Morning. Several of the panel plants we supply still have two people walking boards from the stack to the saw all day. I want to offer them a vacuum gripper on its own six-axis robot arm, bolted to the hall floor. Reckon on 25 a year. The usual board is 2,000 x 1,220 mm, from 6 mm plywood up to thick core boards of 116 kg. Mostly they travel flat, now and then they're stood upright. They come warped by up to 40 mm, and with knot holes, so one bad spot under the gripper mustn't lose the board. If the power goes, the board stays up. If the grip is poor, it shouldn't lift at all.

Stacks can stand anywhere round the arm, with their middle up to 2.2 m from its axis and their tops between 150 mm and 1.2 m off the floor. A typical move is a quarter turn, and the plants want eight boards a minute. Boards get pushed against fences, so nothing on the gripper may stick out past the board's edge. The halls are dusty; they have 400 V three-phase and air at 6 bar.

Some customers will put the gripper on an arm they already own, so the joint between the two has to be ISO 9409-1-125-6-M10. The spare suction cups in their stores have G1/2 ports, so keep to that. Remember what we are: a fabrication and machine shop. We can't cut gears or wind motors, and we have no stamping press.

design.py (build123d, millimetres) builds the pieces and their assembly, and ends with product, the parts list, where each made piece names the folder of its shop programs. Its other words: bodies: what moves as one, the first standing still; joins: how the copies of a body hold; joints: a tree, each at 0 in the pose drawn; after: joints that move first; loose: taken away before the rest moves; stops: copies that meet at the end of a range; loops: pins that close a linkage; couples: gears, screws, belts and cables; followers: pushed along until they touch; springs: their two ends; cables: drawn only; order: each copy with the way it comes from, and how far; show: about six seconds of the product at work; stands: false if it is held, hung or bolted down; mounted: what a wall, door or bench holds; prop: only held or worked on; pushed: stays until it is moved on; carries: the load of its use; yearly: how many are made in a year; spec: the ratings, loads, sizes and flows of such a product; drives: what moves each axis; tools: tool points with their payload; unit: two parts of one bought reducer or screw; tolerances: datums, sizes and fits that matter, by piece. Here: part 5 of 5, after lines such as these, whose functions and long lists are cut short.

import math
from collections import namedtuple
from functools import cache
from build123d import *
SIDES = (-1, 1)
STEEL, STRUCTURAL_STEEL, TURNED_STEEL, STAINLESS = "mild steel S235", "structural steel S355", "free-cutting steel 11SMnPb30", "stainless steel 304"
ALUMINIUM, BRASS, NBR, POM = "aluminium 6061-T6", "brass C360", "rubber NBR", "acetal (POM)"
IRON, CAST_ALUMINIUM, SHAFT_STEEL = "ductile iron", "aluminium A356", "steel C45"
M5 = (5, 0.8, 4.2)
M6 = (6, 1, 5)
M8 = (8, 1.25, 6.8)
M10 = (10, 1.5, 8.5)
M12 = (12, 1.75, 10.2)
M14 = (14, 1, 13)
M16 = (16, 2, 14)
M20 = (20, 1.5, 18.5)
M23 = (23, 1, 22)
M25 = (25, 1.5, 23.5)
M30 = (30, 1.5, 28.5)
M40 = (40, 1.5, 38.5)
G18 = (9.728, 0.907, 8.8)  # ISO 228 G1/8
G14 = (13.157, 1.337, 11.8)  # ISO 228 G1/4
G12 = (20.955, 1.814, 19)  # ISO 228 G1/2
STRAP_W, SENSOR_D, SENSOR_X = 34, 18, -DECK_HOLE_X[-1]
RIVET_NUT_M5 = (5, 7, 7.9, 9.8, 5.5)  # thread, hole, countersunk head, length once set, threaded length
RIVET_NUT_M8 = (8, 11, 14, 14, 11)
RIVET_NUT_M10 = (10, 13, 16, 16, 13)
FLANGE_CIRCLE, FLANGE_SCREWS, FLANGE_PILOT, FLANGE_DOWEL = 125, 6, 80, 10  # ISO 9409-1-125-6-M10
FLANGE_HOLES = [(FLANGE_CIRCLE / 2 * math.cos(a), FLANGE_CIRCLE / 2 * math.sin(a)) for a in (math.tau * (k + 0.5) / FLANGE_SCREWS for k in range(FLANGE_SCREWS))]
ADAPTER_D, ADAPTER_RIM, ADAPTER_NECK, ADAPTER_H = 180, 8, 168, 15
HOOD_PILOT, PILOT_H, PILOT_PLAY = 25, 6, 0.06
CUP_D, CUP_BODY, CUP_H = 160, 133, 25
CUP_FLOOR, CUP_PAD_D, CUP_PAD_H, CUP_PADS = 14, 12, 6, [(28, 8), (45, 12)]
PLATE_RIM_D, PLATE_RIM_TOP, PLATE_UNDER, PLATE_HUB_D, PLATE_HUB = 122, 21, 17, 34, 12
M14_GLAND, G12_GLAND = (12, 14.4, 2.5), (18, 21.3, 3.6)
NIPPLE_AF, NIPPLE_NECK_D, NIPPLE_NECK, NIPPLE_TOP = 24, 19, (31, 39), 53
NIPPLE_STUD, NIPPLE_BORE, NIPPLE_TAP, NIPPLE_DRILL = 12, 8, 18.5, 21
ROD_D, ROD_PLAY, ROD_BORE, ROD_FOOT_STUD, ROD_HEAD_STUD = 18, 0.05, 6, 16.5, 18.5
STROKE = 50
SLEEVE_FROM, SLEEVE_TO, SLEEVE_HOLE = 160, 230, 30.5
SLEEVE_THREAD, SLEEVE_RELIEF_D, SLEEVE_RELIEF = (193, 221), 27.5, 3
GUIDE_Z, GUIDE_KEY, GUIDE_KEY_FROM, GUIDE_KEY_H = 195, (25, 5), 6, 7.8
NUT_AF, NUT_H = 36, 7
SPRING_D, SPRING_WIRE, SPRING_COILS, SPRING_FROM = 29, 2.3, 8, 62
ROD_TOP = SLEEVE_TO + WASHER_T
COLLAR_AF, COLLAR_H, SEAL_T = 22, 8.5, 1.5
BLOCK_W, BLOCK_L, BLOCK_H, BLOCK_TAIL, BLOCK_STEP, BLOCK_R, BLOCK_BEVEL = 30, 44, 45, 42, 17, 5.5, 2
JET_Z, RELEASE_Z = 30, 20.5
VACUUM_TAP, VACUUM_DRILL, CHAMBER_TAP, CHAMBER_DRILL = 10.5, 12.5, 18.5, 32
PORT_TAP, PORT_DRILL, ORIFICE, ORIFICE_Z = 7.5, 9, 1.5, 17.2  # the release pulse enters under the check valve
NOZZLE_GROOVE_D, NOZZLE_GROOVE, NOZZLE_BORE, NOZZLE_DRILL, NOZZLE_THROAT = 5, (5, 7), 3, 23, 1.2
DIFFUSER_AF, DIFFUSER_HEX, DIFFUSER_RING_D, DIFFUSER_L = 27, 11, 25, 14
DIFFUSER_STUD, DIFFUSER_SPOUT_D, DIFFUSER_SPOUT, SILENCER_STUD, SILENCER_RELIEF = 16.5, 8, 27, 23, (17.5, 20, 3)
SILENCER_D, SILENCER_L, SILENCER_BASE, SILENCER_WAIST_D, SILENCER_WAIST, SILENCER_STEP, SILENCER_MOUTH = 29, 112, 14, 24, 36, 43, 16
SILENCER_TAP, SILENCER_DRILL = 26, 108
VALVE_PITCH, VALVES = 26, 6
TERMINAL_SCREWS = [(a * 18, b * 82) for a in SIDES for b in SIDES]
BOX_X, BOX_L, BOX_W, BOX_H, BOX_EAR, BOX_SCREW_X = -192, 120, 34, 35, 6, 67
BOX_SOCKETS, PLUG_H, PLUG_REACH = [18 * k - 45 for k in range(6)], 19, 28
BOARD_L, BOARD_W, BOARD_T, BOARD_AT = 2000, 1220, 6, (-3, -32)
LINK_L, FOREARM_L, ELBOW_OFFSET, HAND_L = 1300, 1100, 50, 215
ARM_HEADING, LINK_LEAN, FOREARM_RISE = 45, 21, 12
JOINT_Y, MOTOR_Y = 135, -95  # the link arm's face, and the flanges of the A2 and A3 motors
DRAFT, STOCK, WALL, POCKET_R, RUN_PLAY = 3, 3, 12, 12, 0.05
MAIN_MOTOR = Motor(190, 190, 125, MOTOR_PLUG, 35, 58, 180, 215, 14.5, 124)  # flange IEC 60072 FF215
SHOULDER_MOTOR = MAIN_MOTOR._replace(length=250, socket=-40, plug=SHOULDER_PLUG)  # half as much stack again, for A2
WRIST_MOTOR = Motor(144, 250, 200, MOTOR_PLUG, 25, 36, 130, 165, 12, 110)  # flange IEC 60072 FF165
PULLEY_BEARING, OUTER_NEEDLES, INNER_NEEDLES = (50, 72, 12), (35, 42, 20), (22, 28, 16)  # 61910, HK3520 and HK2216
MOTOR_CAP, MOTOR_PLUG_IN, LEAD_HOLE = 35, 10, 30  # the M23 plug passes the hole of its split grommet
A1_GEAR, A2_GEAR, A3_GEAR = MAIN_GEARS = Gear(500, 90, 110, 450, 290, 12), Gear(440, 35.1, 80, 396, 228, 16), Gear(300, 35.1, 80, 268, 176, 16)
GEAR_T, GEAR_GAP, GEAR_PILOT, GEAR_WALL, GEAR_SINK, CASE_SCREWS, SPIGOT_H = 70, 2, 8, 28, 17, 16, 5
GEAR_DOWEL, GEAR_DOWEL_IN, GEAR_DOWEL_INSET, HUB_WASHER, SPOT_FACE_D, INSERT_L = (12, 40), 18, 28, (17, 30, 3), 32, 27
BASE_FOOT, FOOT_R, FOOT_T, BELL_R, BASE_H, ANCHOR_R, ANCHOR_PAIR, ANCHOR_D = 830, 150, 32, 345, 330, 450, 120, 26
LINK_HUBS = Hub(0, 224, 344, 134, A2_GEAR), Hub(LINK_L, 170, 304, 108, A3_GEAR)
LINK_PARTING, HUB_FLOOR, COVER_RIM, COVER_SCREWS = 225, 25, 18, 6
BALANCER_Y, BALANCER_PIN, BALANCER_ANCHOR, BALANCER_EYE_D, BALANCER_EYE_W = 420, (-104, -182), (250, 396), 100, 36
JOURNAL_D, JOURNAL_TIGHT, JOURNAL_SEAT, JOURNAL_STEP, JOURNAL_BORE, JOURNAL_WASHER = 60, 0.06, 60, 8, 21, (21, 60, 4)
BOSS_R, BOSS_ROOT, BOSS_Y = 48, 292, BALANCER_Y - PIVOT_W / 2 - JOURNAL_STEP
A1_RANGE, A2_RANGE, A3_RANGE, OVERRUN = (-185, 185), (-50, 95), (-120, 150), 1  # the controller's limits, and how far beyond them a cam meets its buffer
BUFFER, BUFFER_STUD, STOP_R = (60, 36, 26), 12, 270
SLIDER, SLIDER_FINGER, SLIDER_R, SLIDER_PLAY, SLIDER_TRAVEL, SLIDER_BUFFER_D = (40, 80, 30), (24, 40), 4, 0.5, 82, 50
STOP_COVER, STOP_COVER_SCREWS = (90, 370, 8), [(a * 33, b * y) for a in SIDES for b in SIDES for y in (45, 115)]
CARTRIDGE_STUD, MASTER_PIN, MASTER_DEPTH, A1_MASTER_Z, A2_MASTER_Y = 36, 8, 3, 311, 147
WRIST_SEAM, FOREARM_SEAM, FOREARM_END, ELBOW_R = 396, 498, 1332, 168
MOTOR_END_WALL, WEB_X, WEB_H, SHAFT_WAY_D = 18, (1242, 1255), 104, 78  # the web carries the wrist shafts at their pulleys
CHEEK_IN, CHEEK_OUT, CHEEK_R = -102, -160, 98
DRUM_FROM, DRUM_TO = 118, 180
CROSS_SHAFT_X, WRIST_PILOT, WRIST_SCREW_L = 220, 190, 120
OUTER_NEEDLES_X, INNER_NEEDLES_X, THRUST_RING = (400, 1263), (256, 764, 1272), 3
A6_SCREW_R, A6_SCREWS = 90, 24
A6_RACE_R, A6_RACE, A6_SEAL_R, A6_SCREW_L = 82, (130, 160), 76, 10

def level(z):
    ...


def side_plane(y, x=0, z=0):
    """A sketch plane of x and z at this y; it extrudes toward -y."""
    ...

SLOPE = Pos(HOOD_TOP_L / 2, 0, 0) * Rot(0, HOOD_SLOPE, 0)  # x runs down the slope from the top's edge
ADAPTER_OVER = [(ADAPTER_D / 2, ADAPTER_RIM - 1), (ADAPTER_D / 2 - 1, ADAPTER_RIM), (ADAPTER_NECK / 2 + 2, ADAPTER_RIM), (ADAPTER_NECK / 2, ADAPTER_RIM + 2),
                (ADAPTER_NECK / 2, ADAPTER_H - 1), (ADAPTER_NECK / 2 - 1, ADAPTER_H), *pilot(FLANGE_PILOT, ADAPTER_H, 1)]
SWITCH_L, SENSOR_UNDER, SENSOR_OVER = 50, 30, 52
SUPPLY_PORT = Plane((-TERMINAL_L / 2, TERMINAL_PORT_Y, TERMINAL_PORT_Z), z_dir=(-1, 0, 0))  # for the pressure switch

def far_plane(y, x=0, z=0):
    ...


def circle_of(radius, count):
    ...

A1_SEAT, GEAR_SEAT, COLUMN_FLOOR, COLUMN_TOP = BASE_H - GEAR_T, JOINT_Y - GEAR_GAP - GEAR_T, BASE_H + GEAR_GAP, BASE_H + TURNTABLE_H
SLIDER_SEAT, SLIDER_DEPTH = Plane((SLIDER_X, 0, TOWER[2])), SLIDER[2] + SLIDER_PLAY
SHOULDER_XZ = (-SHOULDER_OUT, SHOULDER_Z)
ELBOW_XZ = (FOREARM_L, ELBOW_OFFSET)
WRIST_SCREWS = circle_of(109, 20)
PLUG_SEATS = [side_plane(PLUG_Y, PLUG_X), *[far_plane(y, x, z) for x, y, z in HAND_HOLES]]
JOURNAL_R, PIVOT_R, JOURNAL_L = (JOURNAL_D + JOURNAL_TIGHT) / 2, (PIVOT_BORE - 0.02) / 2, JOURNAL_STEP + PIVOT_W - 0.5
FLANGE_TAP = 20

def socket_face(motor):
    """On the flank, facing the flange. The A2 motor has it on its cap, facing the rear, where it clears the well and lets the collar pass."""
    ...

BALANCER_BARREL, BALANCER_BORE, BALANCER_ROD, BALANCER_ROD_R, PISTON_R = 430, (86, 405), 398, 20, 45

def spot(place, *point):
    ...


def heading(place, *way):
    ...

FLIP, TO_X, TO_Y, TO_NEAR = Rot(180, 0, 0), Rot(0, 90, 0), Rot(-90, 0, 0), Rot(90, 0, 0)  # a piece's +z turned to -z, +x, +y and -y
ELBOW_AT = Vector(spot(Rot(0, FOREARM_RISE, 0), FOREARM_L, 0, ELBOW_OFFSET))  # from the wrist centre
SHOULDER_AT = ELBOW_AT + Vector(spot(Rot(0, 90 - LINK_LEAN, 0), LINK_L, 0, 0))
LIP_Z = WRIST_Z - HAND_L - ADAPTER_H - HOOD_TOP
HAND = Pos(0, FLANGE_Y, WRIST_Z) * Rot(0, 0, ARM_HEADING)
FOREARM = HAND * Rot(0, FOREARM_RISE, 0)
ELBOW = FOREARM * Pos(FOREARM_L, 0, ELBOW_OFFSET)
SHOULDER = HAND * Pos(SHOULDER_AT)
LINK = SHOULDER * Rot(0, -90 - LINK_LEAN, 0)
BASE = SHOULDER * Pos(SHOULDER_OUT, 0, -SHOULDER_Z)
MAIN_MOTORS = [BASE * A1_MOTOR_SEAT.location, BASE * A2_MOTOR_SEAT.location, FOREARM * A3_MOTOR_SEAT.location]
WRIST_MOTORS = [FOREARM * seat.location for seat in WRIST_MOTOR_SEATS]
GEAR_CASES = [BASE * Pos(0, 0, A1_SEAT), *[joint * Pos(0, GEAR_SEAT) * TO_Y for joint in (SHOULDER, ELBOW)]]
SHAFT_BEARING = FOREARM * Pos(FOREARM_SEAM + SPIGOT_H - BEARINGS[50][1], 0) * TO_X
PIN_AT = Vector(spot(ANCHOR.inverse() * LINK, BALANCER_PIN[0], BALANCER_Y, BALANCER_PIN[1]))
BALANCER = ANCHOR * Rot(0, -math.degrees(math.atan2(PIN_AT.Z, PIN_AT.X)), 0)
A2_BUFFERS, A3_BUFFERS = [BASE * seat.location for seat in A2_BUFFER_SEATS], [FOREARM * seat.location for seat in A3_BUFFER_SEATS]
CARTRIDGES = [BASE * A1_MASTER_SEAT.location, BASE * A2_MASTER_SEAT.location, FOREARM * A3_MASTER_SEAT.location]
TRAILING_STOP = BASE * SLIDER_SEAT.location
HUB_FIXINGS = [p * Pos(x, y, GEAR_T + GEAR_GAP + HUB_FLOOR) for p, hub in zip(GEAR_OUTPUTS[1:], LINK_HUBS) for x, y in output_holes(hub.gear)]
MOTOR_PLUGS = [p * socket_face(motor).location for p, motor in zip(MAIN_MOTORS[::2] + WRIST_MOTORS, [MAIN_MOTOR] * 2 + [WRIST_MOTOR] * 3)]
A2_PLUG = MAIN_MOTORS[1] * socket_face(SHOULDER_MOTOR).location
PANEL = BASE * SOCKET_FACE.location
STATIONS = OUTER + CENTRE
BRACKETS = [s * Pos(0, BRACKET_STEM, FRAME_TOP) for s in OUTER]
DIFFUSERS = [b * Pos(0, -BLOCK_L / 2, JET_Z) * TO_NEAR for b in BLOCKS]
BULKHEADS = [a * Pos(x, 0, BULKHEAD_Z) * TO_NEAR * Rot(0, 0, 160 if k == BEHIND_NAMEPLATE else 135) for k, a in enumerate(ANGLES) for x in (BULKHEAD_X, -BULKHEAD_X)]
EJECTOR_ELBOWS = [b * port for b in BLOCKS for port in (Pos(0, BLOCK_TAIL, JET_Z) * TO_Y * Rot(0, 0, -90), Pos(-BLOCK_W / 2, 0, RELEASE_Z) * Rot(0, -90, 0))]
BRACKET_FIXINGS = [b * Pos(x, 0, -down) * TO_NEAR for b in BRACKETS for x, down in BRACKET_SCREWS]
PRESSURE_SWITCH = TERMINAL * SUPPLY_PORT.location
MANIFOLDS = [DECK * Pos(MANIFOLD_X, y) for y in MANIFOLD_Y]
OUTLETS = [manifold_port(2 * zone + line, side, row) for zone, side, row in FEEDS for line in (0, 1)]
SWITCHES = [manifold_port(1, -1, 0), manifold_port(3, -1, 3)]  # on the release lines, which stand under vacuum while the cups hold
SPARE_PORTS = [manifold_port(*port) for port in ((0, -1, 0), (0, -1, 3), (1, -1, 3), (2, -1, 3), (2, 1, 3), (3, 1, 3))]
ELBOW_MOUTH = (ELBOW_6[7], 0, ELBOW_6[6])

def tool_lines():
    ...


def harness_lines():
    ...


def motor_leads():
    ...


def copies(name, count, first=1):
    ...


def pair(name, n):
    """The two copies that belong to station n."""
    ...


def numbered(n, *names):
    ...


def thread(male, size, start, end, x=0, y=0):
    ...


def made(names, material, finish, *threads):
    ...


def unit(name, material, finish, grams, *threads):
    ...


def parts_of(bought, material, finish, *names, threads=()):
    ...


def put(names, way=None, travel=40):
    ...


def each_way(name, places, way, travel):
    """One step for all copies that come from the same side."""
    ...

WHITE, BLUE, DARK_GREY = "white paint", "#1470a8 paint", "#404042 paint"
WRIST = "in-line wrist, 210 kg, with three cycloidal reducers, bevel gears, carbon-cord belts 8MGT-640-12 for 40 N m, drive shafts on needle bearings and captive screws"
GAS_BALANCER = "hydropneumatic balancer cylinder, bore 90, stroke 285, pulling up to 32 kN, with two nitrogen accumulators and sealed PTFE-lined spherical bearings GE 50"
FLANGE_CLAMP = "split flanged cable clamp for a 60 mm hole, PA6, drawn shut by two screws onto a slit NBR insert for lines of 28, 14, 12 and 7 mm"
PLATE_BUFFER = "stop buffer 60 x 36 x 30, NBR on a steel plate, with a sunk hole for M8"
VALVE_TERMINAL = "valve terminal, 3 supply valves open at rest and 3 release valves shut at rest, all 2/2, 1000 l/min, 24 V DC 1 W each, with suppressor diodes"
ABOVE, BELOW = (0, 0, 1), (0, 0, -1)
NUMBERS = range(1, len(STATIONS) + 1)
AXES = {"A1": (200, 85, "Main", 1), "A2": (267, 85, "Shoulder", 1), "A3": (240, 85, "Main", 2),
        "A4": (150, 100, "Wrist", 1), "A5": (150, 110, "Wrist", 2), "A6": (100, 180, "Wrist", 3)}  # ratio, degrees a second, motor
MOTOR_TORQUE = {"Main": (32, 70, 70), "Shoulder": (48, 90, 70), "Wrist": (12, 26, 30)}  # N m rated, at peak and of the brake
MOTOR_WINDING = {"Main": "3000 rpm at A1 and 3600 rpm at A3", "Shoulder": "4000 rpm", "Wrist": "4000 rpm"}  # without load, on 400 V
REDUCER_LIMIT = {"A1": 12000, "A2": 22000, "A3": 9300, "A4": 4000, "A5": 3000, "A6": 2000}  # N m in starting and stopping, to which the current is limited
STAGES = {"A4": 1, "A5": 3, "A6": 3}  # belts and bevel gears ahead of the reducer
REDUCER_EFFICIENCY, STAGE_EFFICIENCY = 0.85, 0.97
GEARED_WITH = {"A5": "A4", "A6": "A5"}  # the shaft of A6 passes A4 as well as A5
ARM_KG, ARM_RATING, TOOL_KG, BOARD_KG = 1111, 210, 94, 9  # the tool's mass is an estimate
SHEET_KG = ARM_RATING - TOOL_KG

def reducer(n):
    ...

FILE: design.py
def servo(size, motor):
    face = socket_face(motor)
    socket = {**thread(False, motor.plug.thread, 0, 0), "from": tuple(face.origin), "to": tuple(face.offset(-MOTOR_PLUG_IN - 2).origin)}
    name = "AC servo motor, 400 V, {} N m rated, {} peak, with resolver and 24 V brake of {} N m, wound for {}".format(*MOTOR_TORQUE[size], MOTOR_WINDING[size])
    return (parts_of(name, CAST_ALUMINIUM, "black paint", f"{size} motor case", threads=[socket]) | parts_of(name, "steel", "copper", f"{size} motor stator")
            | parts_of(name, "steel", "steel", *(f"{size} motor {part}" for part in ("rotor", "brake", "resolver", "bearing"))))


def motor(size, n):
    return [*numbered(n, *(f"{size} motor {part}" for part in ("case", "stator", "brake", "resolver"))), *pair(f"{size} motor bearing", n)]


def screws(kind, *sets):
    count = {"Case": CASE_SCREWS, "Column": A1_GEAR.screws, "Hub": A2_GEAR.screws, "Cover": COVER_SCREWS, "Motor": 4, "Wrist motor": 4, "Junction": 2, "Journal": 1, "Saddle": 2, "Mast": 2, "Harness": 2}[kind]
    return [copy for n in sets for copy in copies(f"{kind} screw", count, count * (n - 1) + 1)]


OUTER_NEEDLE_COPIES, INNER_NEEDLE_COPIES = copies("A5 needle bearing", len(OUTER_NEEDLES_X)), copies("A6 needle bearing", len(INNER_NEEDLES_X))
STOP_SCREWS, INSERTS = copies("Stop cover screw", len(STOP_COVER_SCREWS)), copies("Thread insert", CASE_SCREWS)
JOURNAL_PARTS = ("Balancer journal", "Balancer bearing inner ring", "Journal washer", "Journal screw")
CLAMP_PARTS = ("Twist clamp", "Twist clamp insert")
# Each shaft of the drive trains: the link that carries it, its place, its copies, and the joint or shaft that it turns, through which piece and belt
TRAINS = {
    **{f"A{n} rotor": (on, MAIN_MOTORS[n - 1], [f"A{n} input shaft-1", "{} motor rotor-{}".format(*AXES[f"A{n}"][2:])], f"A{n}", f"A{n} reducer output-1", None)
       for n, on in enumerate(("column", "column", "forearm"), 1)},
    "A4 shaft": ("forearm", SHAFT_BEARING, ["A4 drive shaft-1", *OUTER_NEEDLE_COPIES], "A4", "A4 reducer output-1", None),
    "A4 rotor": ("forearm", WRIST_MOTORS[0], ["Motor pulley-1", "Wrist motor rotor-1"], "A4 shaft", "A4 drive shaft-1", "Motor belt-1"),
    "A5 input": ("wrist", FOREARM * Pos(0, CHEEK_IN) * TO_NEAR, ["A5 input shaft-1"], "A5", "A5 reducer cover-1", None),
    "A5 cross shaft": ("wrist", FOREARM * Pos(CROSS_SHAFT_X, CHEEK_IN) * TO_NEAR, ["A5 cross shaft-1"], "A5 input", "A5 input shaft-1", "Wrist belt-1"),
    "A5 shaft": ("forearm", SHAFT_BEARING, ["A5 drive shaft-1", *INNER_NEEDLE_COPIES], "A5 cross shaft", "A5 cross shaft-1", None),
    "A5 rotor": ("forearm", WRIST_MOTORS[1], ["Motor pulley-2", "Wrist motor rotor-2"], "A5 shaft", "A5 drive shaft-1", "Motor belt-2"),
    "A6 input": ("hand", HAND * Pos(0, 0, -DRUM_FROM), ["A6 input shaft-1"], "A6", "Robot flange-1", None),
    "A6 bevel shaft": ("wrist", FOREARM * Pos(0, CHEEK_IN) * TO_NEAR, ["A6 cross shaft-2"], "A6 input", "A6 input shaft-1", None),
    "A6 cross shaft": ("wrist", FOREARM * Pos(CROSS_SHAFT_X, CHEEK_IN) * TO_NEAR, ["A6 cross shaft-1"], "A6 bevel shaft", "A6 cross shaft-2", "Wrist belt-2"),
    "A6 rotor": ("forearm", WRIST_MOTORS[2], ["A6 drive shaft-1", "Wrist motor rotor-3"], "A6 cross shaft", "A6 cross shaft-1", None),
}
WRIST_FIXED = [*numbered(1, "Wrist collar", "A4 reducer case", "Drive shaft bearing", "Pulley bearing", "Shaft guard", "Mastering gauge"), *copies("Wrist screw", len(WRIST_SCREWS))]
ARM_BODIES = {
    "base": [*numbered(1, "Robot base", "A1 reducer case", *CLAMP_PARTS, "Main socket", "Bus socket", "Data socket", "Air inlet", "Earth stud", "Earth nut", "Stop cover"),
             *copies("Slider buffer", 2), *STOP_SCREWS, *copies("Panel screw", 4), *screws("Case", 1), *screws("Harness", 1)],
    "trailing stop": ["Stop slider-1"],
    "column": [*numbered(1, "Rotating column", "A1 reducer output", "A2 reducer case", "Reducer dowel", "Motor collar", "Junction box", "Small grommet", "Lead clip", "Post screw", "Post nut", *JOURNAL_PARTS),
               "Column grommet-1", *motor("Main", 1), *motor("Shoulder", 1), "Motor plug-1", "Shoulder motor plug-1", *copies("Mastering cartridge", 2), *pair("Buffer plate", 1), *pair("Buffer pad", 1),
               *screws("Column", 1), *screws("Case", 2), *screws("Motor", 1, 2), *screws("Junction", 1), *screws("Saddle", 1),
               "Harness mast-1", *numbered(2, *CLAMP_PARTS), *screws("Mast", 1), *screws("Harness", 2)],
    "link arm": [*numbered(1, "Link arm", "A2 reducer output", "A3 reducer output", "Shoulder cover", "Elbow cover", "Harness clamp", "Harness grommet"), "Earth stud-2", *numbered(2, *JOURNAL_PARTS),
                 *copies("Reducer dowel", 2, 2), *copies("Hub washer", len(HUB_FIXINGS)), *screws("Hub", 1, 2), *screws("Cover", 1, 2)],
    "balancer": ["Balancer cylinder-1", "Balancer bearing outer ring-1"],
    "balancer rod": ["Balancer rod-1", "Balancer bearing outer ring-2"],
    "forearm": [*numbered(1, "Forearm", "A3 reducer case", "Lead grommet", "Lead clamp"), *WRIST_FIXED, "Junction box-2", "Small grommet-2", "Mastering cartridge-3", *INSERTS,
                *copies("Forearm plug", len(PLUG_SEATS)), *copies("Stop buffer", 2), *copies("Motor belt", 2), *copies("Motor plug", 4, 2),
                *motor("Main", 2), *motor("Wrist", 1), *motor("Wrist", 2), *motor("Wrist", 3),
                *screws("Case", 3), *screws("Motor", 3), *screws("Wrist motor", 1, 2, 3), *screws("Junction", 2), *screws("Saddle", 2)],
    "wrist": [*numbered(1, "Wrist housing", "A4 reducer output", "Wrist cap", "A5 clamp ring", "A5 screw ring", "A5 reducer output"), "Mastering gauge-2", *copies("Wrist belt", 2), *copies("Tension roller", 2)],
    "hand": [*numbered(1, "Hand housing", "A5 reducer case", "A5 reducer cover", "A6 reducer case", "A6 screw ring"), "Mastering gauge-3", *copies("A6 input bearing", 2)],
    **{shaft: train[2] for shaft, train in TRAINS.items()},
}
FRAME_COUNTS = {
    "Robot flange": 1, "Long tube": 2, "End tube": 2, "Deck plate": 2, "Valve plate": 1, "Bracket rivet nut": 40, "Hood rivet nut": 8, "Outrigger bracket": 10, "Bracket screw": 40,
    "Carrier plate": 3, "Carrier screw": 12, "Bulkhead bracket": 13, "Bulkhead screw with thread lock": 26, "Bulkhead elbow": 26, "Bulkhead nut": 26, "Hood": 1, "Doubler": 1, "Hood screw": 8,
    "Nameplate": 1, "Nameplate screw with thread lock": 3, "Conduit ring": 1, "Ring screw": 4, "Flange adapter": 1, "Flange dowel": 1, "Flange washer": 6, "Flange screw": 6,
    "Guide sleeve": 13, "Bush": 26, "Sleeve nut": 26, "Guide key": 13, "Spring": 13, "Distributor": 4, "Distributor screw": 8, "Inlet elbow": 4, "Outlet fitting": 24, "Port plug": 6,
    "Vacuum switch": 2, "Pressure switch": 1, "Valve terminal": 1, "Solenoid valve": VALVES, "Terminal screw": 4, "Fieldbus box": 1, "Box screw": 2, "Cable plug": 6, "Sensor strap": 1, "Strap screw": 2,
    "Stack sensor": 1, "Sensor nut": 2, "Hose comb": 2, "Comb screw": 4, "Top rivet nut": 24, "Feed grommet": 1,
}


def every(*names):
    return [copy for name in names for copy in copies(name, FRAME_COUNTS[name])]


def stem_body(n):
    return [*numbered(n, "Hollow rod", "Spring seat", "Cup adapter", "Cup O-ring", "Inlet screen", "Cup plate", "Suction cup", "Gauge port plug", "Damping washer", "Stop collar", "Sealing ring",
                      "Ejector block", "Check valve", "Nozzle", "Nozzle O-ring", "Diffuser", "Diffuser O-ring", "Silencer", "Silencer felt"), *pair("Rod O-ring", n), *pair("Ejector elbow", n)]


def station_steps(n):
    """Stem and ejector are each built at the bench, then fitted to the frame."""
    out, back, flank = (heading(STATIONS[n - 1], *way) for way in ((0, -1, 0), (0, 1, 0), (-1, 0, 0)))
    bushes, nuts, seals, elbows = (pair(name, n) for name in ("Bush", "Sleeve nut", "Rod O-ring", "Ejector elbow"))
    return [
        {"group": f"cup {n}", "steps": [put(f"Cup plate-{n}"), put(f"Suction cup-{n}", BELOW), put(f"Gauge port plug-{n}", ABOVE)]},  # the cup is vulcanised onto its plate
        {"group": f"sleeve {n}", "steps": [put(f"Guide sleeve-{n}"), put(bushes[0], BELOW), put(bushes[1], ABOVE)]},
        {"group": f"stem {n}", "steps": [put(f"Hollow rod-{n}"), put(seals[0], BELOW), put(f"Cup adapter-{n}", BELOW), put(f"Inlet screen-{n}", BELOW), put(f"Spring seat-{n}", ABOVE, 210),
                                         put(f"Spring-{n}", ABOVE, 200), put(f"@sleeve {n}", ABOVE, 100), put(f"Guide key-{n}", back, 15), put(nuts[0], ABOVE, 60), put(f"Damping washer-{n}", ABOVE), put(seals[1], ABOVE),
                                         put(f"Stop collar-{n}", ABOVE), put(f"Cup O-ring-{n}", BELOW), put(f"@cup {n}", BELOW)]},
        put(f"@stem {n}", BELOW, 260), put(nuts[1], ABOVE, 50), put(f"Sealing ring-{n}", ABOVE),
        {"group": f"nozzle {n}", "steps": [put(f"Nozzle-{n}"), put(f"Nozzle O-ring-{n}", out)]},
        {"group": f"diffuser {n}", "steps": [put(f"Diffuser-{n}"), put(f"Diffuser O-ring-{n}", back)]},
        {"group": f"ejector {n}", "steps": [put(f"Ejector block-{n}"), put(f"Check valve-{n}", BELOW), put(f"@nozzle {n}", back), put(f"@diffuser {n}", out), put(elbows[0], back), put(elbows[1], flank)]},
        put(f"@ejector {n}", ABOVE),
        {"group": f"silencer {n}", "steps": [put(f"Silencer-{n}"), put(f"Silencer felt-{n}", back, 120)]},
        put(f"@silencer {n}", out, SILENCER_STUD + 4),
    ]


def distributor_steps(n, place):
    ports = [(f"{name}-{k}", port) for name, places in (("Port plug", SPARE_PORTS), ("Outlet fitting", OUTLETS), ("Vacuum switch", SWITCHES)) for k, port in enumerate(places, 1)]
    fittings = [put(copy, heading(port, *ABOVE)) for copy, port in ports if abs(port.position.Y - place.position.Y) < 1]
    return [{"group": f"distributor {n}", "steps": [put(f"Distributor-{n}"), *fittings]}, put(f"@distributor {n}", BELOW, 120)]


def reducer_steps(n):
    """The dowel is pressed in at the bench, with the anvil under the output's back, so that no force passes the main bearing."""
    way = heading(GEAR_CASES[n - 1], *ABOVE)
    return [{"group": f"reducer {n}", "steps": [put(numbered(1, f"A{n} reducer output", f"A{n} reducer case", f"A{n} input shaft")), put(f"Reducer dowel-{n}", way)]},
            put(f"@reducer {n}", way, 240), put(screws("Case", n), way, 110)]


def motor_steps(n):
    (_, _, size, k), way = AXES[f"A{n}"], heading((MAIN_MOTORS + WRIST_MOTORS)[n - 1], *ABOVE)
    pulley = [put(f"Motor pulley-{k}", [-v for v in way])] if n in (4, 5) else []
    grommet = [put(f"Small grommet-{k}", way, 130)] if size == "Main" else []
    fixing = screws("Motor", n) if n <= 3 else screws("Wrist motor", k)
    return [*grommet, {"group": f"motor {n}", "steps": [put([*motor(size, k), f"{size} motor rotor-{k}"]), *pulley]}, put(f"@motor {n}", way, 170), put(fixing, way, 300)]


def screwed_in(name, places, numbers, travel=40):
    return [put(f"{name}-{n}", heading(places[n - 1], *ABOVE), travel) for n in numbers]


def post_steps():
    """One screw, driven from above, holds both buffers of A2."""
    under, over = (heading(place, *ABOVE) for place in A2_BUFFERS)
    lower, upper = (numbered(n, "Buffer plate", "Buffer pad") for n in (1, 2))
    return [put(upper, over), {"group": "lower buffer", "steps": [put(lower), put("Post nut-1", under)]}, put("@lower buffer", under), put("Post screw-1", over, 120)]


def hub_steps(n, cover):
    washers = copies("Hub washer", A2_GEAR.screws, A2_GEAR.screws * (n - 1) + 1)
    return [put(washers, FAR, 250), put(screws("Hub", n), FAR, 250), put(cover, FAR), put(screws("Cover", n), FAR)]


FAR, NEAR_SIDE = (heading(HAND, 0, side, 0) for side in (1, -1))
WRIST_PARTS = [*WRIST_FIXED, *ARM_BODIES["wrist"], *ARM_BODIES["hand"], *OUTER_NEEDLE_COPIES, *INNER_NEEDLE_COPIES, "A6 cross shaft-2",
               *numbered(1, "Robot flange", "A4 drive shaft", *(f"A{n} {part} shaft" for n in (5, 6) for part in ("drive", "cross", "input")))]
# The belts are hung on the shafts while all three motor windows are open. Each pulley enters its belt 15 nearer the middle, led through the hand hole, before the motor
# drops into its seat and is drawn outward to tension it; the way is given as straight
FOREARM_STEPS = [
    put("Forearm-1"), put(INSERTS, FAR, 110), *reducer_steps(3), put(WRIST_PARTS, heading(FOREARM, -1, 0, 0), 850), {"put": copies("Motor belt", 2), "in_place": "threaded"},
    *motor_steps(4), *motor_steps(5), *motor_steps(6), *motor_steps(3), *screwed_in("Motor plug", MOTOR_PLUGS, (2, 3, 4, 5), 20),
    put("Forearm plug-1", NEAR_SIDE), put(["Junction box-2", "Lead grommet-1", "Lead clamp-1", *copies("Forearm plug", 2, 2)], FAR), put(screws("Junction", 2) + screws("Saddle", 2), FAR, 90),
    *screwed_in("Stop buffer", A3_BUFFERS, (1, 2)), *screwed_in("Mastering cartridge", CARTRIDGES, [3], 60),
]
ARM_STEPS = [  # base and column are joined in a turnover fixture, and the column's screws are driven through the open foot
    put("Robot base-1"), put(numbered(1, "Bus socket", "Data socket", "Air inlet", "Earth stud"), heading(PANEL, *ABOVE)), put("Earth nut-1", heading(PANEL, *BELOW)),
    put("Main socket-1", heading(PANEL, *ABOVE)), put(copies("Panel screw", 4), heading(PANEL, *ABOVE), 70), put(numbered(1, *CLAMP_PARTS), BELOW, 260), put(screws("Harness", 1), BELOW, 260),
    put(["Stop slider-1", *copies("Slider buffer", 2)], ABOVE), put("Stop cover-1", ABOVE, 60), put(STOP_SCREWS, ABOVE), *reducer_steps(1),
    put("Rotating column-1", ABOVE, 140), put(screws("Column", 1), BELOW, 130), put(["Column grommet-1", "Junction box-1", "Lead clip-1"], ABOVE), put(screws("Junction", 1) + screws("Saddle", 1), ABOVE, 90),
    *post_steps(), *screwed_in("Mastering cartridge", CARTRIDGES, (1, 2), 60),
    *motor_steps(1), *reducer_steps(2), *motor_steps(2), put("Motor collar-1", NEAR_SIDE, 210), *screwed_in("Motor plug", MOTOR_PLUGS, [1], 20), *screwed_in("Shoulder motor plug", [A2_PLUG], [1], 20),
    put("Harness mast-1", ABOVE), put(screws("Mast", 1), ABOVE), put(numbered(2, *CLAMP_PARTS), ABOVE), put(screws("Harness", 2), ABOVE),
    put("Link arm-1", FAR), put("Harness clamp-1", heading(LINK, *BELOW)), put("Earth stud-2", FAR, 250), *hub_steps(1, "Shoulder cover-1"),
    {"group": "forearm", "steps": FOREARM_STEPS}, put("@forearm", NEAR_SIDE), *hub_steps(2, "Elbow cover-1"), put("Harness grommet-1", FAR),
    put(copies("Balancer journal", 2), FAR, 80), put([*ARM_BODIES["balancer"], *ARM_BODIES["balancer rod"], *copies("Balancer bearing inner ring", 2)], FAR, 60),
    put(copies("Journal washer", 2), FAR), put(screws("Journal", 1, 2), FAR, 160),
]
FRAME_STEPS = [
    put("Long tube-1"), put(every("End tube"), (0, 1, 0), 80), put(every("Deck plate", "Valve plate"), (0, 1, 0), 300), put("Long tube-2", (0, 1, 0), 80),
    *each_way("Bracket rivet nut", BRACKET_FIXINGS, ABOVE, 30), put(every("Hood rivet nut", "Top rivet nut"), ABOVE),
    *each_way("Outrigger bracket", BRACKETS, (0, -1, 0), 40), *each_way("Bracket screw", BRACKET_FIXINGS, ABOVE, 140),
    *[step for n, place in enumerate(MANIFOLDS, 1) for step in distributor_steps(n, place)], put(every("Distributor screw"), ABOVE), put(every("Inlet elbow"), ABOVE),
    put(every("Hose comb"), BELOW, 120), put(every("Comb screw"), ABOVE),
    put(every("Valve terminal", "Solenoid valve"), ABOVE), put(every("Terminal screw"), BELOW, 120), put("Pressure switch-1", heading(PRESSURE_SWITCH, *ABOVE)),
    put("Fieldbus box-1", ABOVE), put(every("Box screw"), ABOVE), put(every("Cable plug"), ABOVE),
    put(every("Carrier plate", "Sensor strap"), ABOVE), put(every("Carrier screw", "Strap screw"), ABOVE),
    put(every("Bulkhead bracket"), ABOVE), put(every("Bulkhead screw with thread lock"), ABOVE),
    *each_way("Bulkhead elbow", BULKHEADS, ABOVE, 30), *each_way("Bulkhead nut", BULKHEADS, BELOW, 25),
    *[step for n in NUMBERS for step in station_steps(n)],
    put("Stack sensor-1", ABOVE), put("Sensor nut-2", ABOVE, 60), put("Sensor nut-1", BELOW),
]
HOOD_STEPS = [
    put("Hood-1"), put("Doubler-1", BELOW, 200), put("Conduit ring-1", heading(SLOPE, *ABOVE)), put(every("Ring screw", "Feed grommet"), heading(SLOPE, *BELOW)),
    put("Nameplate-1", BELOW), put(every("Nameplate screw with thread lock"), BELOW), put("Flange adapter-1", ABOVE), put("Flange dowel-1", ABOVE),
]


def hinge(name, on, moves, place, axis, limits=None):
    return {"name": name, "type": "hinge", "on": on, "moves": moves, "at": tuple(place.position), "axis": heading(place, *axis), **({"range": limits} if limits else {})}


def lips_at(height):
    """A2, A3 and A5 that hold the tool level with its lips at this height, straight under its place as drawn."""
    reach, rise, forearm = SHOULDER_AT.X, height - LIP_Z - SHOULDER_AT.Z, ELBOW_AT.length
    span = math.hypot(reach, rise)
    link = math.atan2(rise, reach) + math.acos((LINK_L ** 2 + span ** 2 - forearm ** 2) / (2 * LINK_L * span))
    dip = math.degrees(math.atan2(-ELBOW_AT.Z, ELBOW_AT.X) - math.atan2(rise - LINK_L * math.sin(link), reach - LINK_L * math.cos(link)))
    lean = 90 - math.degrees(link) - LINK_LEAN
    return {"A2": lean, "A3": dip - lean, "A5": -dip}


def drive(axis, ratio, speed, size, n):
    gain = ratio * REDUCER_EFFICIENCY * STAGE_EFFICIENCY ** STAGES.get(axis, 0)
    rated, peak = (min(int(gain * torque), REDUCER_LIMIT[axis]) for torque in MOTOR_TORQUE[size][:2])
    return {"joint": axis, "by": numbered(n, f"{size} motor stator", f"{size} motor rotor"), "rated": rated, "peak": peak, "speed": speed, "brake": True,
            **({"with": GEARED_WITH[axis]} if axis in GEARED_WITH else {})}


def seats(*bores):
    """Tolerances of a casting, from the floor and the diameter of each close seat; the first gives the datums."""
    walls = [spot(floor.location, d / 2, 0, STOCK) for floor, d in bores]
    return {"general": "ISO 2768-mK", "datums": [spot(bores[0][0].location, bores[0][1] / 2 - 2, 0, 0), walls[0]], "features": [{"at": at, "size": "H8"} for at in walls]}


def stems(travel):
    return {f"stem {n}": travel for n in NUMBERS}


NEAR = (0, -1, 0)
A3_DRAWN, A5_DRAWN = 90 - LINK_LEAN - FOREARM_RISE, 90 + FOREARM_RISE

product = {
    "name": "Vacuum board handling gripper on a six-axis robot arm",
    "yearly": 25,
    "pieces": {
        **made("Long tube, End tube, Deck plate, Valve plate, Carrier plate, Sensor strap, Bulkhead bracket", STEEL, WHITE),
        **made("Hood, Outrigger bracket, Stop cover", STRUCTURAL_STEEL, WHITE),
        **made("Doubler, Nameplate, Shoulder cover, Elbow cover, Harness mast", STEEL, WHITE),
        **made("Conduit ring", ALUMINIUM, WHITE),
        **made("Flange adapter", ALUMINIUM, "#404042 anodised"),
        **made("Guide sleeve", TURNED_STEEL, "nickel", thread(True, M30, *SLEEVE_THREAD)),
        **made("Hollow rod", STAINLESS, "stainless steel", thread(True, M14, NIPPLE_TOP - M14_GLAND[2], NIPPLE_TOP - ROD_FOOT_STUD), thread(True, M14, ROD_TOP + M14_GLAND[2], ROD_TOP + ROD_HEAD_STUD)),
        **made("Spring", STAINLESS, "stainless steel"),
        **made("Spring seat", ALUMINIUM, "aluminium"),
        **made("Cup adapter", BRASS, "brass", thread(False, M14, NIPPLE_TOP - M14_GLAND[2], NIPPLE_TOP - NIPPLE_TAP), thread(True, G12, CUP_H - G12_GLAND[2], CUP_H - NIPPLE_STUD)),
        **made("Cup plate", ALUMINIUM, "#909194 anodised", thread(False, G12, CUP_H - G12_GLAND[2], PLATE_HUB)),
        **made("Suction cup", NBR, "#77787b rubber"),
        **made("Damping washer", NBR, "black rubber"),
        **made("Stop collar", TURNED_STEEL, "blackened steel", thread(False, M14, M14_GLAND[2], COLLAR_H)),
        **made("Ejector block", ALUMINIUM, "aluminium", thread(False, M14, 0, VACUUM_TAP),
               {"male": False, "d": M14[0], "pitch": M14[1], "from": [0, M14_GLAND[2] - BLOCK_L / 2, JET_Z], "to": [0, CHAMBER_TAP - BLOCK_L / 2, JET_Z]}),
        **made("Nozzle, Guide key", BRASS, "brass"),
        **made("Diffuser", ALUMINIUM, "aluminium", thread(True, M14, -M14_GLAND[2], -DIFFUSER_STUD), thread(True, M20, DIFFUSER_L + SILENCER_RELIEF[2], DIFFUSER_L + SILENCER_STUD)),
        **made("Silencer", ALUMINIUM, "#1470a8 anodised", thread(False, M20, 0, SILENCER_TAP)),
        **made("Distributor", ALUMINIUM, "aluminium"),
        **made("Hose comb", POM, "black plastic"),
        **made("Robot base, Rotating column, Link arm", IRON, WHITE),
        **made("Forearm", CAST_ALUMINIUM, WHITE),
        **made("Balancer journal, Stop slider", SHAFT_STEEL, "blackened steel"),
        **made("Motor collar", NBR, "black rubber"),
        **{f"{name} screw": {"bought": "ISO7380 M5x10"} for name in ("Carrier", "Strap", "Cover")},
        **{name: {"bought": "ISO7380 M5x12"} for name in ("Distributor screw", "Terminal screw", "Saddle screw", "Bulkhead screw with thread lock")},
        **{f"{name} screw": {"bought": "ISO7380 M5x16"} for name in ("Ring", "Box", "Junction", "Panel", "Harness")},
        "Comb screw": {"bought": "ISO10642 M5x16"},
        **{f"{name} screw": {"bought": "ISO7380 M8x25"} for name in ("Bracket", "Stop cover", "Mast")},
        "Hood screw": {"bought": "ISO7380 M10x30"},
        "Flange screw": {"bought": "ISO4762 M10x50"},
        "Motor screw": {"bought": "ISO4762 M12x30"},
        "Wrist motor screw": {"bought": "ISO4762 M10x30"},
        **{f"{name} nut": {"bought": "ISO4032 M8"} for name in ("Earth", "Post")},
        "Post screw": {"bought": "ISO4762 M8x80"},
        "Hub screw": {"bought": "ISO4762 M16x55"},
        "Hub washer": {"bought": "ISO7089 M16"},
        **{f"{name} screw": {"bought": "ISO4762 M16x80"} for name in ("Case", "Column")},
        "Journal screw": {"bought": "ISO4762 M20x140"},
        "Journal washer": unit("large washer ISO 7093 M20, 21 x 60 x 4", "steel", "zinc steel", 78),
        "Flange washer": {"bought": "ISO7089 M10"},
        "Flange dowel": unit("hardened double-ended diamond locating pin 10 m6 / f7 x 30, steel", "steel", "steel", 15),
        "Reducer dowel": unit("hardened diamond locating pin 12 m6 / f7 x 40, steel", "steel", "steel", 29),

        "Thread insert": unit("solid thread insert M16 in M20x1.5, 27 long, hardened steel", "steel", "steel", 24, thread(False, M16, 0, INSERT_L), thread(True, M20, 0, INSERT_L)),
        "Nameplate screw with thread lock": {"bought": "ISO7380 M4x8"},
        "Gauge port plug": {"bought": "ISO4026 M5x6"},
        "Rod O-ring": {"bought": "ORING 12x1.5"},
        "Diffuser O-ring": {"bought": "ORING 12x1.5"},
        "Cup O-ring": {"bought": "ORING 18x2"},
        "Nozzle O-ring": {"bought": "ORING 5x1.2"},
        "Top rivet nut": unit("blind rivet nut M5 with reduced head, steel, as set in a 3 mm wall", STEEL, "zinc steel", 1.7, thread(False, M5, RIVET_NUT_M5[4] - RIVET_NUT_M5[3], -RIVET_NUT_M5[3])),
        "Bracket rivet nut": unit("blind rivet nut M8, countersunk head, sheet 1.5-4, steel", STEEL, "zinc steel", 5.5, thread(False, (8, 1.25), RIVET_NUT_M8[4] - RIVET_NUT_M8[3], -RIVET_NUT_M8[3])),
        "Hood rivet nut": unit("blind rivet nut M10, countersunk head, sheet 1.5-4, steel", STEEL, "zinc steel", 8, thread(False, (10, 1.5), RIVET_NUT_M10[4] - RIVET_NUT_M10[3], -RIVET_NUT_M10[3])),
        "Sleeve nut": unit("hex lock nut M30x1.5, 36 across flats, 7 high", STEEL, "nickel", 23, thread(False, M30, 0, NUT_H)),
        "Bulkhead nut": unit("hex lock nut M14x1, 19 across flats, 5 high, blue anodised", "aluminium", BLUE, 2, thread(False, M14, 0, 5)),
        "Sensor nut": unit("sensor lock nut M18x1, 24 across flats, 4 high", "brass", "nickel", 8, thread(False, (SENSOR_D, 1), 0, 4)),
        "Bush": unit("wrapped composite bush 18 x 20 x 20", "mild steel strip with sintered bronze and PTFE lining", "tin-plated steel", 9),
        "Sealing ring": unit("flat sealing ring DIN 7603 14 x 20 x 1.5, copper, for M14", "copper", "copper", 2),
        "Inlet screen": unit("rimmed mesh filter disc 13 x 2, stainless", STAINLESS, "stainless steel", 1),
        "Silencer felt": unit("felt silencer sleeve 18.5 x 13 x 85", "felt", "black felt", 3),
        "Ejector elbow": unit("compact swivel L-connector, G1/8 to 6 mm hose, 10 bar", "pbt", "black plastic", 13, thread(True, G18, 0, -6)),
        "Inlet elbow": unit("long swivel L-connector, G1/4 to 8 mm hose, 10 bar", "pbt", "black plastic", 36, thread(True, G14, 0, -7)),
        "Bulkhead elbow": unit("push-in bulkhead elbow M14x1, 6 mm tube, swivelling, 10 bar", "pbt", "black plastic", 16, thread(True, M14, 0, -14)),
        "Outlet fitting": unit("compact straight connector, G1/8 to 6 mm hose, 10 bar", "brass", "nickel", 14, thread(True, G18, 0, -6)),
        "Port plug": unit("taper screw plug DIN906 R1/8, steel, hexagon socket 5", STEEL, "blackened steel", 3.6, thread(True, G18, 0, -8)),
        "Vacuum switch": unit("vacuum switch G1/8, -1 to 8 bar, PNP, 24 V DC 20 mA, IP65", STAINLESS, "stainless steel", 45, thread(True, G18, 0, -6)),
        "Pressure switch": unit("pressure switch G1/8, 0 to 10 bar, PNP, 24 V DC 20 mA, IP65", STAINLESS, "stainless steel", 45, thread(True, G18, 0, -6)),
        "Check valve": unit("press-in check valve cartridge 8 mm for vacuum, NBR poppet, opens at 0.02 bar", "brass", "brass", 1),
        "Stack sensor": unit("photoelectric distance sensor M18, PNP, 24 V DC 30 mA, IP67", "pbt", "black plastic", 40, thread(True, (SENSOR_D, 1), -SENSOR_UNDER, 28)),
        "Valve terminal": unit(VALVE_TERMINAL, "aluminium", "aluminium", 900, *[thread(False, M5, 0, 12, x, y) for x, y in TERMINAL_SCREWS],
                               {**thread(False, G18, 0, 0), "from": tuple(SUPPLY_PORT.origin), "to": tuple(SUPPLY_PORT.offset(-PORT_TAP).origin)}),
        "Solenoid valve": unit(VALVE_TERMINAL, "aluminium", "#b4b6c4 plastic", 150),
        "Fieldbus box": unit("fieldbus I/O box, six M12 sockets, 24 V DC 2 A, IP67", "PA6", "black plastic", 220, *[thread(False, (12, 1), BOX_H, BOX_H - 10, x) for x in BOX_SOCKETS]),
        "Cable plug": unit("moulded cable plug M12 A, angled, 30 V, 2 A", "PA6", "black plastic", 15, thread(True, (12, 1), 0, -8)),
        "Plywood sheet": {"bought": "plywood sheet 2000 x 1220 x 6", "material": "plywood", "finish": "oak", "prop": True},
        "Main socket": unit("heavy-duty modular connector 24 B in a surface housing, 500 V, contacts of 70 A for A2 and of 40 A for A1 and A3, with leading earth contact, IP65", "aluminium", "grey paint", 650),
        "Bus socket": unit("bulkhead connector M25x1.5, fieldbus and 24 V DC 4 A, IP67", "zinc", "nickel", 120, thread(True, M25, 0, -WALL)),
        "Data socket": unit("screened bulkhead connector M25x1.5, 55 poles, for resolvers and thermistors, 30 V, IP67", "zinc", "nickel", 120, thread(True, M25, 0, -WALL)),
        "Air inlet": unit("push-in bulkhead union G1/2, 12 mm tube, 10 bar", "brass", "nickel", 70, thread(True, G12, 0, -WALL)),
        "Earth stud": unit("earthing stud M8 with collar, nut and toothed washers", "brass", "brass", 30, thread(True, M8, 0, -22)),
        "Junction box": unit("motor and resolver junction box 130 x 80 x 60, 400 V 57 A, IP65, with terminals to 10 mm2, cable glands, screen wall, earth bar and a sealed 12 mm air passage", "PA6", "black plastic", 700),
        "Motor plug": unit("keyed hybrid motor plug M23, 630 V 30 A, for leads of 12 to 17 mm, IP67", "zinc", "nickel", 130, thread(True, M23, 0, -MOTOR_PLUG_IN)),
        "Shoulder motor plug": unit("keyed hybrid motor plug M40, 630 V 70 A, for leads of 16 to 25 mm, IP67", "zinc", "nickel", 450, thread(True, M40, 0, -MOTOR_PLUG_IN)),
        "Lead clip": unit("split saddle clamp for a 17 mm cable", "PA6", "black plastic", 6),
        "Lead clamp": unit("split saddle clamp for three 13 mm cables", "PA6", "black plastic", 11),
        "Harness grommet": unit("open cable grommet 60 x 52 x 16, NBR", NBR, "black rubber", 15),
        "Column grommet": unit("open cable grommet 68 x 60 x 16, NBR", NBR, "black rubber", 17),
        **parts_of(FLANGE_CLAMP, "PA6", "black plastic", "Twist clamp"),
        **parts_of(FLANGE_CLAMP, NBR, "black rubber", "Twist clamp insert"),
        "Harness clamp": unit("split cable grommet 60 x 16 for lines of 28, 14, 12, 7 and 6 mm, NBR", NBR, "black rubber", 37),
        "Small grommet": unit("split cable grommet 30 x 17 x 16, NBR", NBR, "black rubber", 9),
        "Feed grommet": unit("split cable grommet 60 x 16 for lines of 12 and 7 mm, NBR", NBR, "#b8b8bc rubber", 52),
        "Lead grommet": unit("split cable grommet 60 x 16 for three 13 mm cables, NBR", NBR, "black rubber", 48),
        "Forearm plug": unit("sealing plug for a 70 mm bore, NBR", NBR, "black rubber", 55),
        "Stop buffer": unit("rubber stop buffer 60 x 36 x 26 with M8 stud", NBR, "black rubber", 90, thread(True, M8, 0, -BUFFER_STUD)),
        **parts_of(PLATE_BUFFER, STEEL, "zinc steel", "Buffer plate"),
        **parts_of(PLATE_BUFFER, NBR, "black rubber", "Buffer pad"),
        "Slider buffer": unit("hollow rubber buffer 50 x 17 x 30, 90 Shore A", NBR, "black rubber", 62),
        "Mastering cartridge": unit("mastering gauge cartridge M12, for an 8 mm pin", "steel", "steel", 45, thread(True, M12, 0, -CARTRIDGE_STUD)),
        "Motor pulley": unit("timing pulley HTD 8M, 25 teeth, two flanged tracks, with clamp hub for a 25 mm shaft", "steel", "steel", 1400),
        "Motor belt": unit("timing belt HTD 512-8M, 25 wide", "rubber", "black rubber", 60),
        **reducer(1), **reducer(2), **reducer(3), **servo("Main", MAIN_MOTOR), **servo("Shoulder", SHOULDER_MOTOR), **servo("Wrist", WRIST_MOTOR),
        **parts_of(GAS_BALANCER, "steel", "black paint", "Balancer cylinder"),
        **parts_of(GAS_BALANCER, "steel", "steel", "Balancer rod", "Balancer bearing inner ring", "Balancer bearing outer ring"),
        **parts_of(WRIST, IRON, WHITE, "Hand housing", "A4 reducer case"),
        **parts_of(WRIST, CAST_ALUMINIUM, WHITE, "Wrist collar", "Wrist housing", "Wrist cap"),
        **parts_of(WRIST, "rubber", "black rubber", "Wrist belt"),
        **parts_of(WRIST, "aluminium", "aluminium", "Shaft guard"),
        **parts_of(WRIST, "steel", "steel", "Pulley bearing", "A5 needle bearing", "A6 needle bearing", "Tension roller"),
        **parts_of(WRIST, "steel", "black paint", "A5 clamp ring"),
        **parts_of(WRIST, "steel", "#68696b paint", "A6 reducer case", threads=[thread(False, M6, -DRUM_TO, A6_SCREW_L + 2 - DRUM_TO, *p) for p in circle_of(A6_SCREW_R, A6_SCREWS)]),
        **parts_of(WRIST, "steel", "steel", "A6 screw ring", threads=[thread(True, M6, 0, -A6_SCREW_L, *p) for p in circle_of(A6_SCREW_R, A6_SCREWS)]),
        **parts_of(WRIST, "steel", "steel", "A4 reducer output", "A5 reducer case", "A5 reducer output", "A5 reducer cover", "A5 screw ring", "Mastering gauge", "Drive shaft bearing", "A6 input bearing", "A4 drive shaft",
                   *(f"A{n} {part}" for n in (5, 6) for part in ("drive shaft", "cross shaft", "input shaft"))),
        **parts_of(WRIST, "steel", "steel", "Wrist screw", threads=[thread(True, M10, 32 - WRIST_SCREW_L, -WRIST_SCREW_L)]),
        **parts_of(WRIST, "steel", DARK_GREY, "Robot flange", threads=[thread(False, M10, 0, FLANGE_TAP, x, y) for x, y in FLANGE_HOLES]),
    },
    "bodies": {**ARM_BODIES, "gripper": every(*FRAME_COUNTS), **{f"stem {n}": stem_body(n) for n in NUMBERS}, "sheet": ["Plywood sheet-1"]},
    # Every screw and nut but those of the earth studs goes in with medium thread lock, and every air thread with sealant.
    # The screws of the reducers and of the tool flange are class 12.9 on washers of 300 HV, and the faces that they clamp are left bare of paint
    "joins": [
        *[[tube, other, "weld"] for tube in every("Long tube") for other in every("End tube", "Deck plate", "Valve plate")],  # MAG, the plates stitched
        ["Hood-1", "Doubler-1", "weld"],
        # Rivet nuts are pulled up until they fold behind the wall, after the frame is coated
        *[[nut, f"Long tube-{1 + 2 * k // FRAME_COUNTS[name]}", "crimp"] for name in ("Bracket rivet nut", "Hood rivet nut", "Top rivet nut") for k, nut in enumerate(every(name))],
        *[[bush, f"Guide sleeve-{n}", "press"] for n in NUMBERS for bush in pair("Bush", n)],  # sold oversize for an H7 bore, and drawn as pressed in
        *[[f"Inlet screen-{n}", f"Cup adapter-{n}", "press"] for n in NUMBERS],
        *[[f"Check valve-{n}", f"Ejector block-{n}", "press"] for n in NUMBERS],
        ["Flange dowel-1", "Flange adapter-1", "press"],
        *[[f"Reducer dowel-{n}", f"A{n} reducer output-1", "press"] for n in (1, 2, 3)],
        *[[f"Balancer journal-{n}", f"{link}-1", "press"] for n, link in enumerate(("Rotating column", "Link arm"), 1)],  # chilled, and drawn home by their screws
        *[[f"Suction cup-{n}", f"Cup plate-{n}", "overmould"] for n in NUMBERS],
        *[[*numbered(n, "Buffer pad", "Buffer plate"), "glue"] for n in (1, 2)],  # bonded by their maker
        *[[f"Gauge port plug-{n}", f"Cup plate-{n}", "glue"] for n in NUMBERS],  # screwed in with thread sealant
        *[[*numbered(n, "Motor pulley", "Wrist motor rotor"), "clamp"] for n in (1, 2)],  # the key drives; the screw across the slit is left out
        ["Drive shaft bearing-1", "Wrist collar-1", "press"],
        *[[bearing, "Hand housing-1", "press"] for bearing in pair("A6 input bearing", 1)],
        # Grommets and plug are pushed in by hand and hold by their barbs, the collar by its stretch
        ["Column grommet-1", "Rotating column-1", "press"],
        ["Harness grommet-1", "Elbow cover-1", "press"],
        *[[f"Small grommet-{n}", f"{wall}-1", "press"] for n, wall in enumerate(("Rotating column", "Forearm"), 1)],
        ["Harness clamp-1", "Link arm-1", "press"],
        ["Feed grommet-1", "Hood-1", "press"],
        *[[plug, "Forearm-1", "press"] for plug in (*copies("Forearm plug", len(PLUG_SEATS)), "Lead grommet-1")],
        ["Motor collar-1", "Shoulder motor case-1", "press"],
    ],
    # The ranges are the bare arm's; the program keeps tool and sheet off the links. The controller's limits end them, and a degree further on
    # the link arm's cams meet the buffers of A2 and A3, and the column's lug has pushed the trailing stop of A1 onto its buffer. A buffer that was struck is changed
    "joints": [
        hinge("A1", "base", "column", BASE * Pos(0, 0, BASE_H), ABOVE, list(A1_RANGE)),
        {"name": "trailing stop", "type": "slide", "on": "base", "moves": "trailing stop", "at": spot(TRAILING_STOP, 0, 0, -SLIDER_DEPTH / 2), "axis": FAR, "range": [-SLIDER_TRAVEL, SLIDER_TRAVEL]},
        hinge("A2", "column", "link arm", SHOULDER * Pos(0, JOINT_Y), NEAR, [limit - LINK_LEAN for limit in A2_RANGE]),
        hinge("A3", "link arm", "forearm", ELBOW * Pos(0, JOINT_Y), NEAR, [limit - A3_DRAWN for limit in A3_RANGE]),
        hinge("A4", "forearm", "wrist", FOREARM * Pos(WRIST_SEAM, 0), (-1, 0, 0), [-350, 350]),
        hinge("A5", "wrist", "hand", HAND, NEAR, [-125 - A5_DRAWN, 125 - A5_DRAWN]),
        {**hinge("A6", "hand", "gripper", HAND * Pos(0, 0, -DRUM_TO), BELOW, [-350 - ARM_HEADING, 350 - ARM_HEADING]), "after": {"A5": -30}},  # the long tool passes the elbow once the wrist has opened
        *[hinge(shaft, on, shaft, place, ABOVE) for shaft, (on, place, *_) in TRAINS.items()],
        hinge("balancer", "column", "balancer", BALANCER, NEAR),  # it takes 6000 N m off A2 when the link arm lies level
        {"name": "balancer rod", "type": "slide", "on": "balancer", "moves": "balancer rod", "at": spot(BALANCER, BALANCER_BARREL, 0, 0), "axis": heading(BALANCER, 1, 0, 0), "range": [-23, 255]},
        *[{"name": f"stem {n}", "type": "slide", "on": "gripper", "moves": f"stem {n}", "at": spot(s, 0, 0, GUIDE_Z), "axis": ABOVE, "range": [0, STROKE]} for n, s in zip(NUMBERS, STATIONS)],
        # The sheet has no guide: the vacuum of all the cups holds it, and the stack takes it when they let go
        {"name": "release", "type": "slide", "on": f"stem {NUMBERS[-1]}", "moves": "sheet", "at": (0, 0, LIP_Z), "axis": BELOW, "range": [0, 200], "loose": True},
    ],
    "loops": [{"between": ["balancer rod", "link arm"], "at": spot(BALANCER, PIN_AT.length, 0, 0), "axis": heading(BALANCER, *NEAR)}],
    "stops": [*[{"joint": f"stem {n}", "at": at, "between": numbered(n, piece, "Guide sleeve")} for n in NUMBERS for at, piece in ((0, "Damping washer"), (STROKE, "Spring seat"))],
              *[{"joint": "trailing stop", "at": side * SLIDER_TRAVEL, "between": ["Stop slider-1", f"Slider buffer-{n}"]} for n, side in enumerate(SIDES, 1)]],
    "followers": [{"joint": "trailing stop", "between": ["Stop slider-1", "Rotating column-1"], "pushed": True}],
    "springs": [{"copy": f"Spring-{n}", "from": [f"stem {n}", spot(s, 0, 0, SPRING_FROM)], "to": ["gripper", spot(s, 0, 0, SLEEVE_FROM)]} for n, s in zip(NUMBERS, STATIONS)],
    # Each train is given for its own axis alone, and without the sense in which its gears turn
    "couples": [{"follows": shaft, "drive": turns, "between": [pieces[0], wheel], **({"belt": belt} if belt else {"ratio": AXES.get(turns, [1])[0], "unit": True})}
                for shaft, (_, _, pieces, turns, wheel, belt) in TRAINS.items()],
    "drives": [drive(axis, *sizes) for axis, sizes in AXES.items()],
    "tools": [{"on": f"Suction cup-{NUMBERS[-1]}", "at": (0, 0, LIP_Z + CUP_FLOOR - CUP_PAD_H), "payload_kg": SHEET_KG}],  # the vacuum draws the sheet up to the pads; it is drawn on unbent lips
    # Supplies, all from the controller's cabinet, which holds the main switch and the 25 A mains fuses, through the panel on the base:
    # - Six servo outputs, 400 V, and the 24 V 6 A brake output share the 28 mm harness: 6 mm2 cores for A2 (29 A rated, limited to 55), 4 mm2 for A1 (15 A, 32) and A3 (17.5 A, 25),
    #   1.5 mm2 for A4 to A6 (7.5 A, 16). The six resolvers and thermistors have a socket and a screened 14 mm cable of their own, 25 pairs of 0.14 mm2.
    # - From the panel to the column's box, the three cables and the hose are robot lines with PUR sheaths, rated for a twist of +-360 degrees a metre, and greased between their clamps.
    # - The column's junction box feeds the A1 and A2 motors, the forearm's those of A3 to A6, each by one hybrid lead with a plug: 17 mm with 4 or 6 mm2, 13 mm with 1.5 mm2.
    # - The harness's earth core goes to the base's stud, from the column's box to the link arm's stud, and in each lead to the motor's case, which earths column and forearm.
    # - 24 V DC, fused at 2 A, and the fieldbus run beside the harness to the forearm's box, and on through the spiral to the fieldbus box. One eight-core lead
    #   drives the six valve coils (42 mA each); its inputs read the two vacuum switches and the pressure switch (20 mA each) and the stack sensor (30 mA).
    # - Air, 6 bar and 900 l/min, filtered at the cell, takes the same way in a 12 mm hose and reaches the nozzles with 4.5 bar.
    #   The middle cup has valves of its own but no switch, and never lifts alone.
    # - Before a lift the supply valves shut for 0.3 s. The check valves then keep the vacuum, but one open cup vents its zone through the release line, and the zone's switch refuses.
    # - The fenced cell's doors and two-channel stop button cut the servo outputs and drop the brakes; the supply valves are open at rest, so the cups keep their hold.
    "cables": [*tool_lines(), *harness_lines(), *motor_leads()],  # the clear ones are air hoses
    "order": [
        *ARM_STEPS,
        {"group": "hood", "steps": HOOD_STEPS}, put("@hood", BELOW), put(every("Flange washer"), BELOW), put(every("Flange screw"), BELOW, 60),
        {"group": "frame", "steps": FRAME_STEPS}, put("@frame", BELOW, 120), put(every("Hood screw"), ABOVE),
        put("Plywood sheet-1", BELOW),
    ],
    "show": [
        {"move": {"A1": 20, "A4": 25, "A5": -70, "A6": 45}, "seconds": 1.6},
        {"move": {"A1": 45, "A4": 0, "A6": 45, **lips_at(BOARD_T + 150)}, "seconds": 2},
        {"move": lips_at(BOARD_T + 3), "seconds": 0.6},
        {"move": {**lips_at(BOARD_T + 3 - 35), **stems(35)}, "seconds": 0.6},
        {"move": {**lips_at(BOARD_T + 3), **stems(0)}, "seconds": 0.5},
        {"move": {**lips_at(BOARD_T + 153), "release": 150}, "seconds": 0.8},
    ],
    "carries": [{"on": copies("Cup plate", len(STATIONS)), "newtons": 10 * SHEET_KG}],
    "tolerances": {
        "Flange adapter": {"general": "ISO 2768-mK", "datums": [(FLANGE_PILOT / 2 + 5, 0, ADAPTER_H), (ADAPTER_OVER[-2][0], 0, ADAPTER_H + PILOT_H / 2)],
                           "features": [{"at": (ADAPTER_OVER[-2][0], 0, ADAPTER_H + PILOT_H / 2), "size": "h7"}, {"at": ((FLANGE_CIRCLE + FLANGE_DOWEL) / 2, 0, ADAPTER_H / 2), "size": "H7"}]},
        "Robot base": seats((level(A1_SEAT), A1_GEAR.d)),
        "Rotating column": seats((far_plane(GEAR_SEAT, *SHOULDER_XZ), A2_GEAR.d), (far_plane(BOSS_Y - JOURNAL_SEAT, *BALANCER_ANCHOR), JOURNAL_D)),
        "Link arm": seats(*[(side_plane(JOINT_Y + GEAR_PILOT, hub.x), hub.gear.spigot) for hub in LINK_HUBS], (far_plane(BOSS_Y - JOURNAL_SEAT, *BALANCER_PIN), JOURNAL_D)),
        "Forearm": seats((far_plane(GEAR_SEAT, *ELBOW_XZ), A3_GEAR.d), (Plane.YZ.offset(WEB_X[0]), PULLEY_BEARING[1])),
        "Balancer journal": {"general": "ISO 2768-mK", "datums": [(JOURNAL_BORE, 0, -JOURNAL_SEAT), (JOURNAL_R, 0, -JOURNAL_SEAT / 2)],
                             "features": [{"at": (JOURNAL_R, 0, -JOURNAL_SEAT / 2), "size": [0, 0.03]}, {"at": (PIVOT_R, 0, JOURNAL_L / 2), "size": "h7"}]},
    },
    "stands": False,
    "mounted": ["Robot base-1"],
    "spec": {
        "grams": 1000 * (ARM_KG + TOOL_KG + BOARD_KG),
        "volts": 400,
        "watts": 5000,  # an estimate
        "mates": [["Flange adapter-1", f"PCD {FLANGE_CIRCLE}"], ["Cup plate-1", "G1/2"]],
        "loads": [*[{"on": f"Cup plate-{n}", "newtons": 500, "way": BELOW} for n in (1, 11, 13)],
                  *[{"on": f"Cup plate-{n}", "newtons": 200, "way": way} for n in (1, 11) for way in ((1, 0, 0), (0, 1, 0))],  # a hand, or the upright sheet in a hard stop
                  {"in": "Distributor-1", "bar": 7}, {"in": "Ejector block-1", "bar": 7}],
        "flows": [  # through one ejector, which gets 4.5 to 5.5 bar with more or fewer zones on
            {"of": "air", "bar": 5, "in": spot(EJECTOR_ELBOWS[0], ELBOW_MOUTH[0] - 2, 0, ELBOW_MOUTH[2]), "out": spot(DIFFUSERS[0], 0, 0, DIFFUSER_L + SILENCER_L - 2), "bore": NOZZLE_THROAT},
            {"of": "air", "bar": -0.6, "in": spot(STATIONS[0], 0, 0, CUP_H), "out": spot(DIFFUSERS[0], 0, 0, DIFFUSER_L + SILENCER_L - 2), "bore": 2},
        ],
    },
}
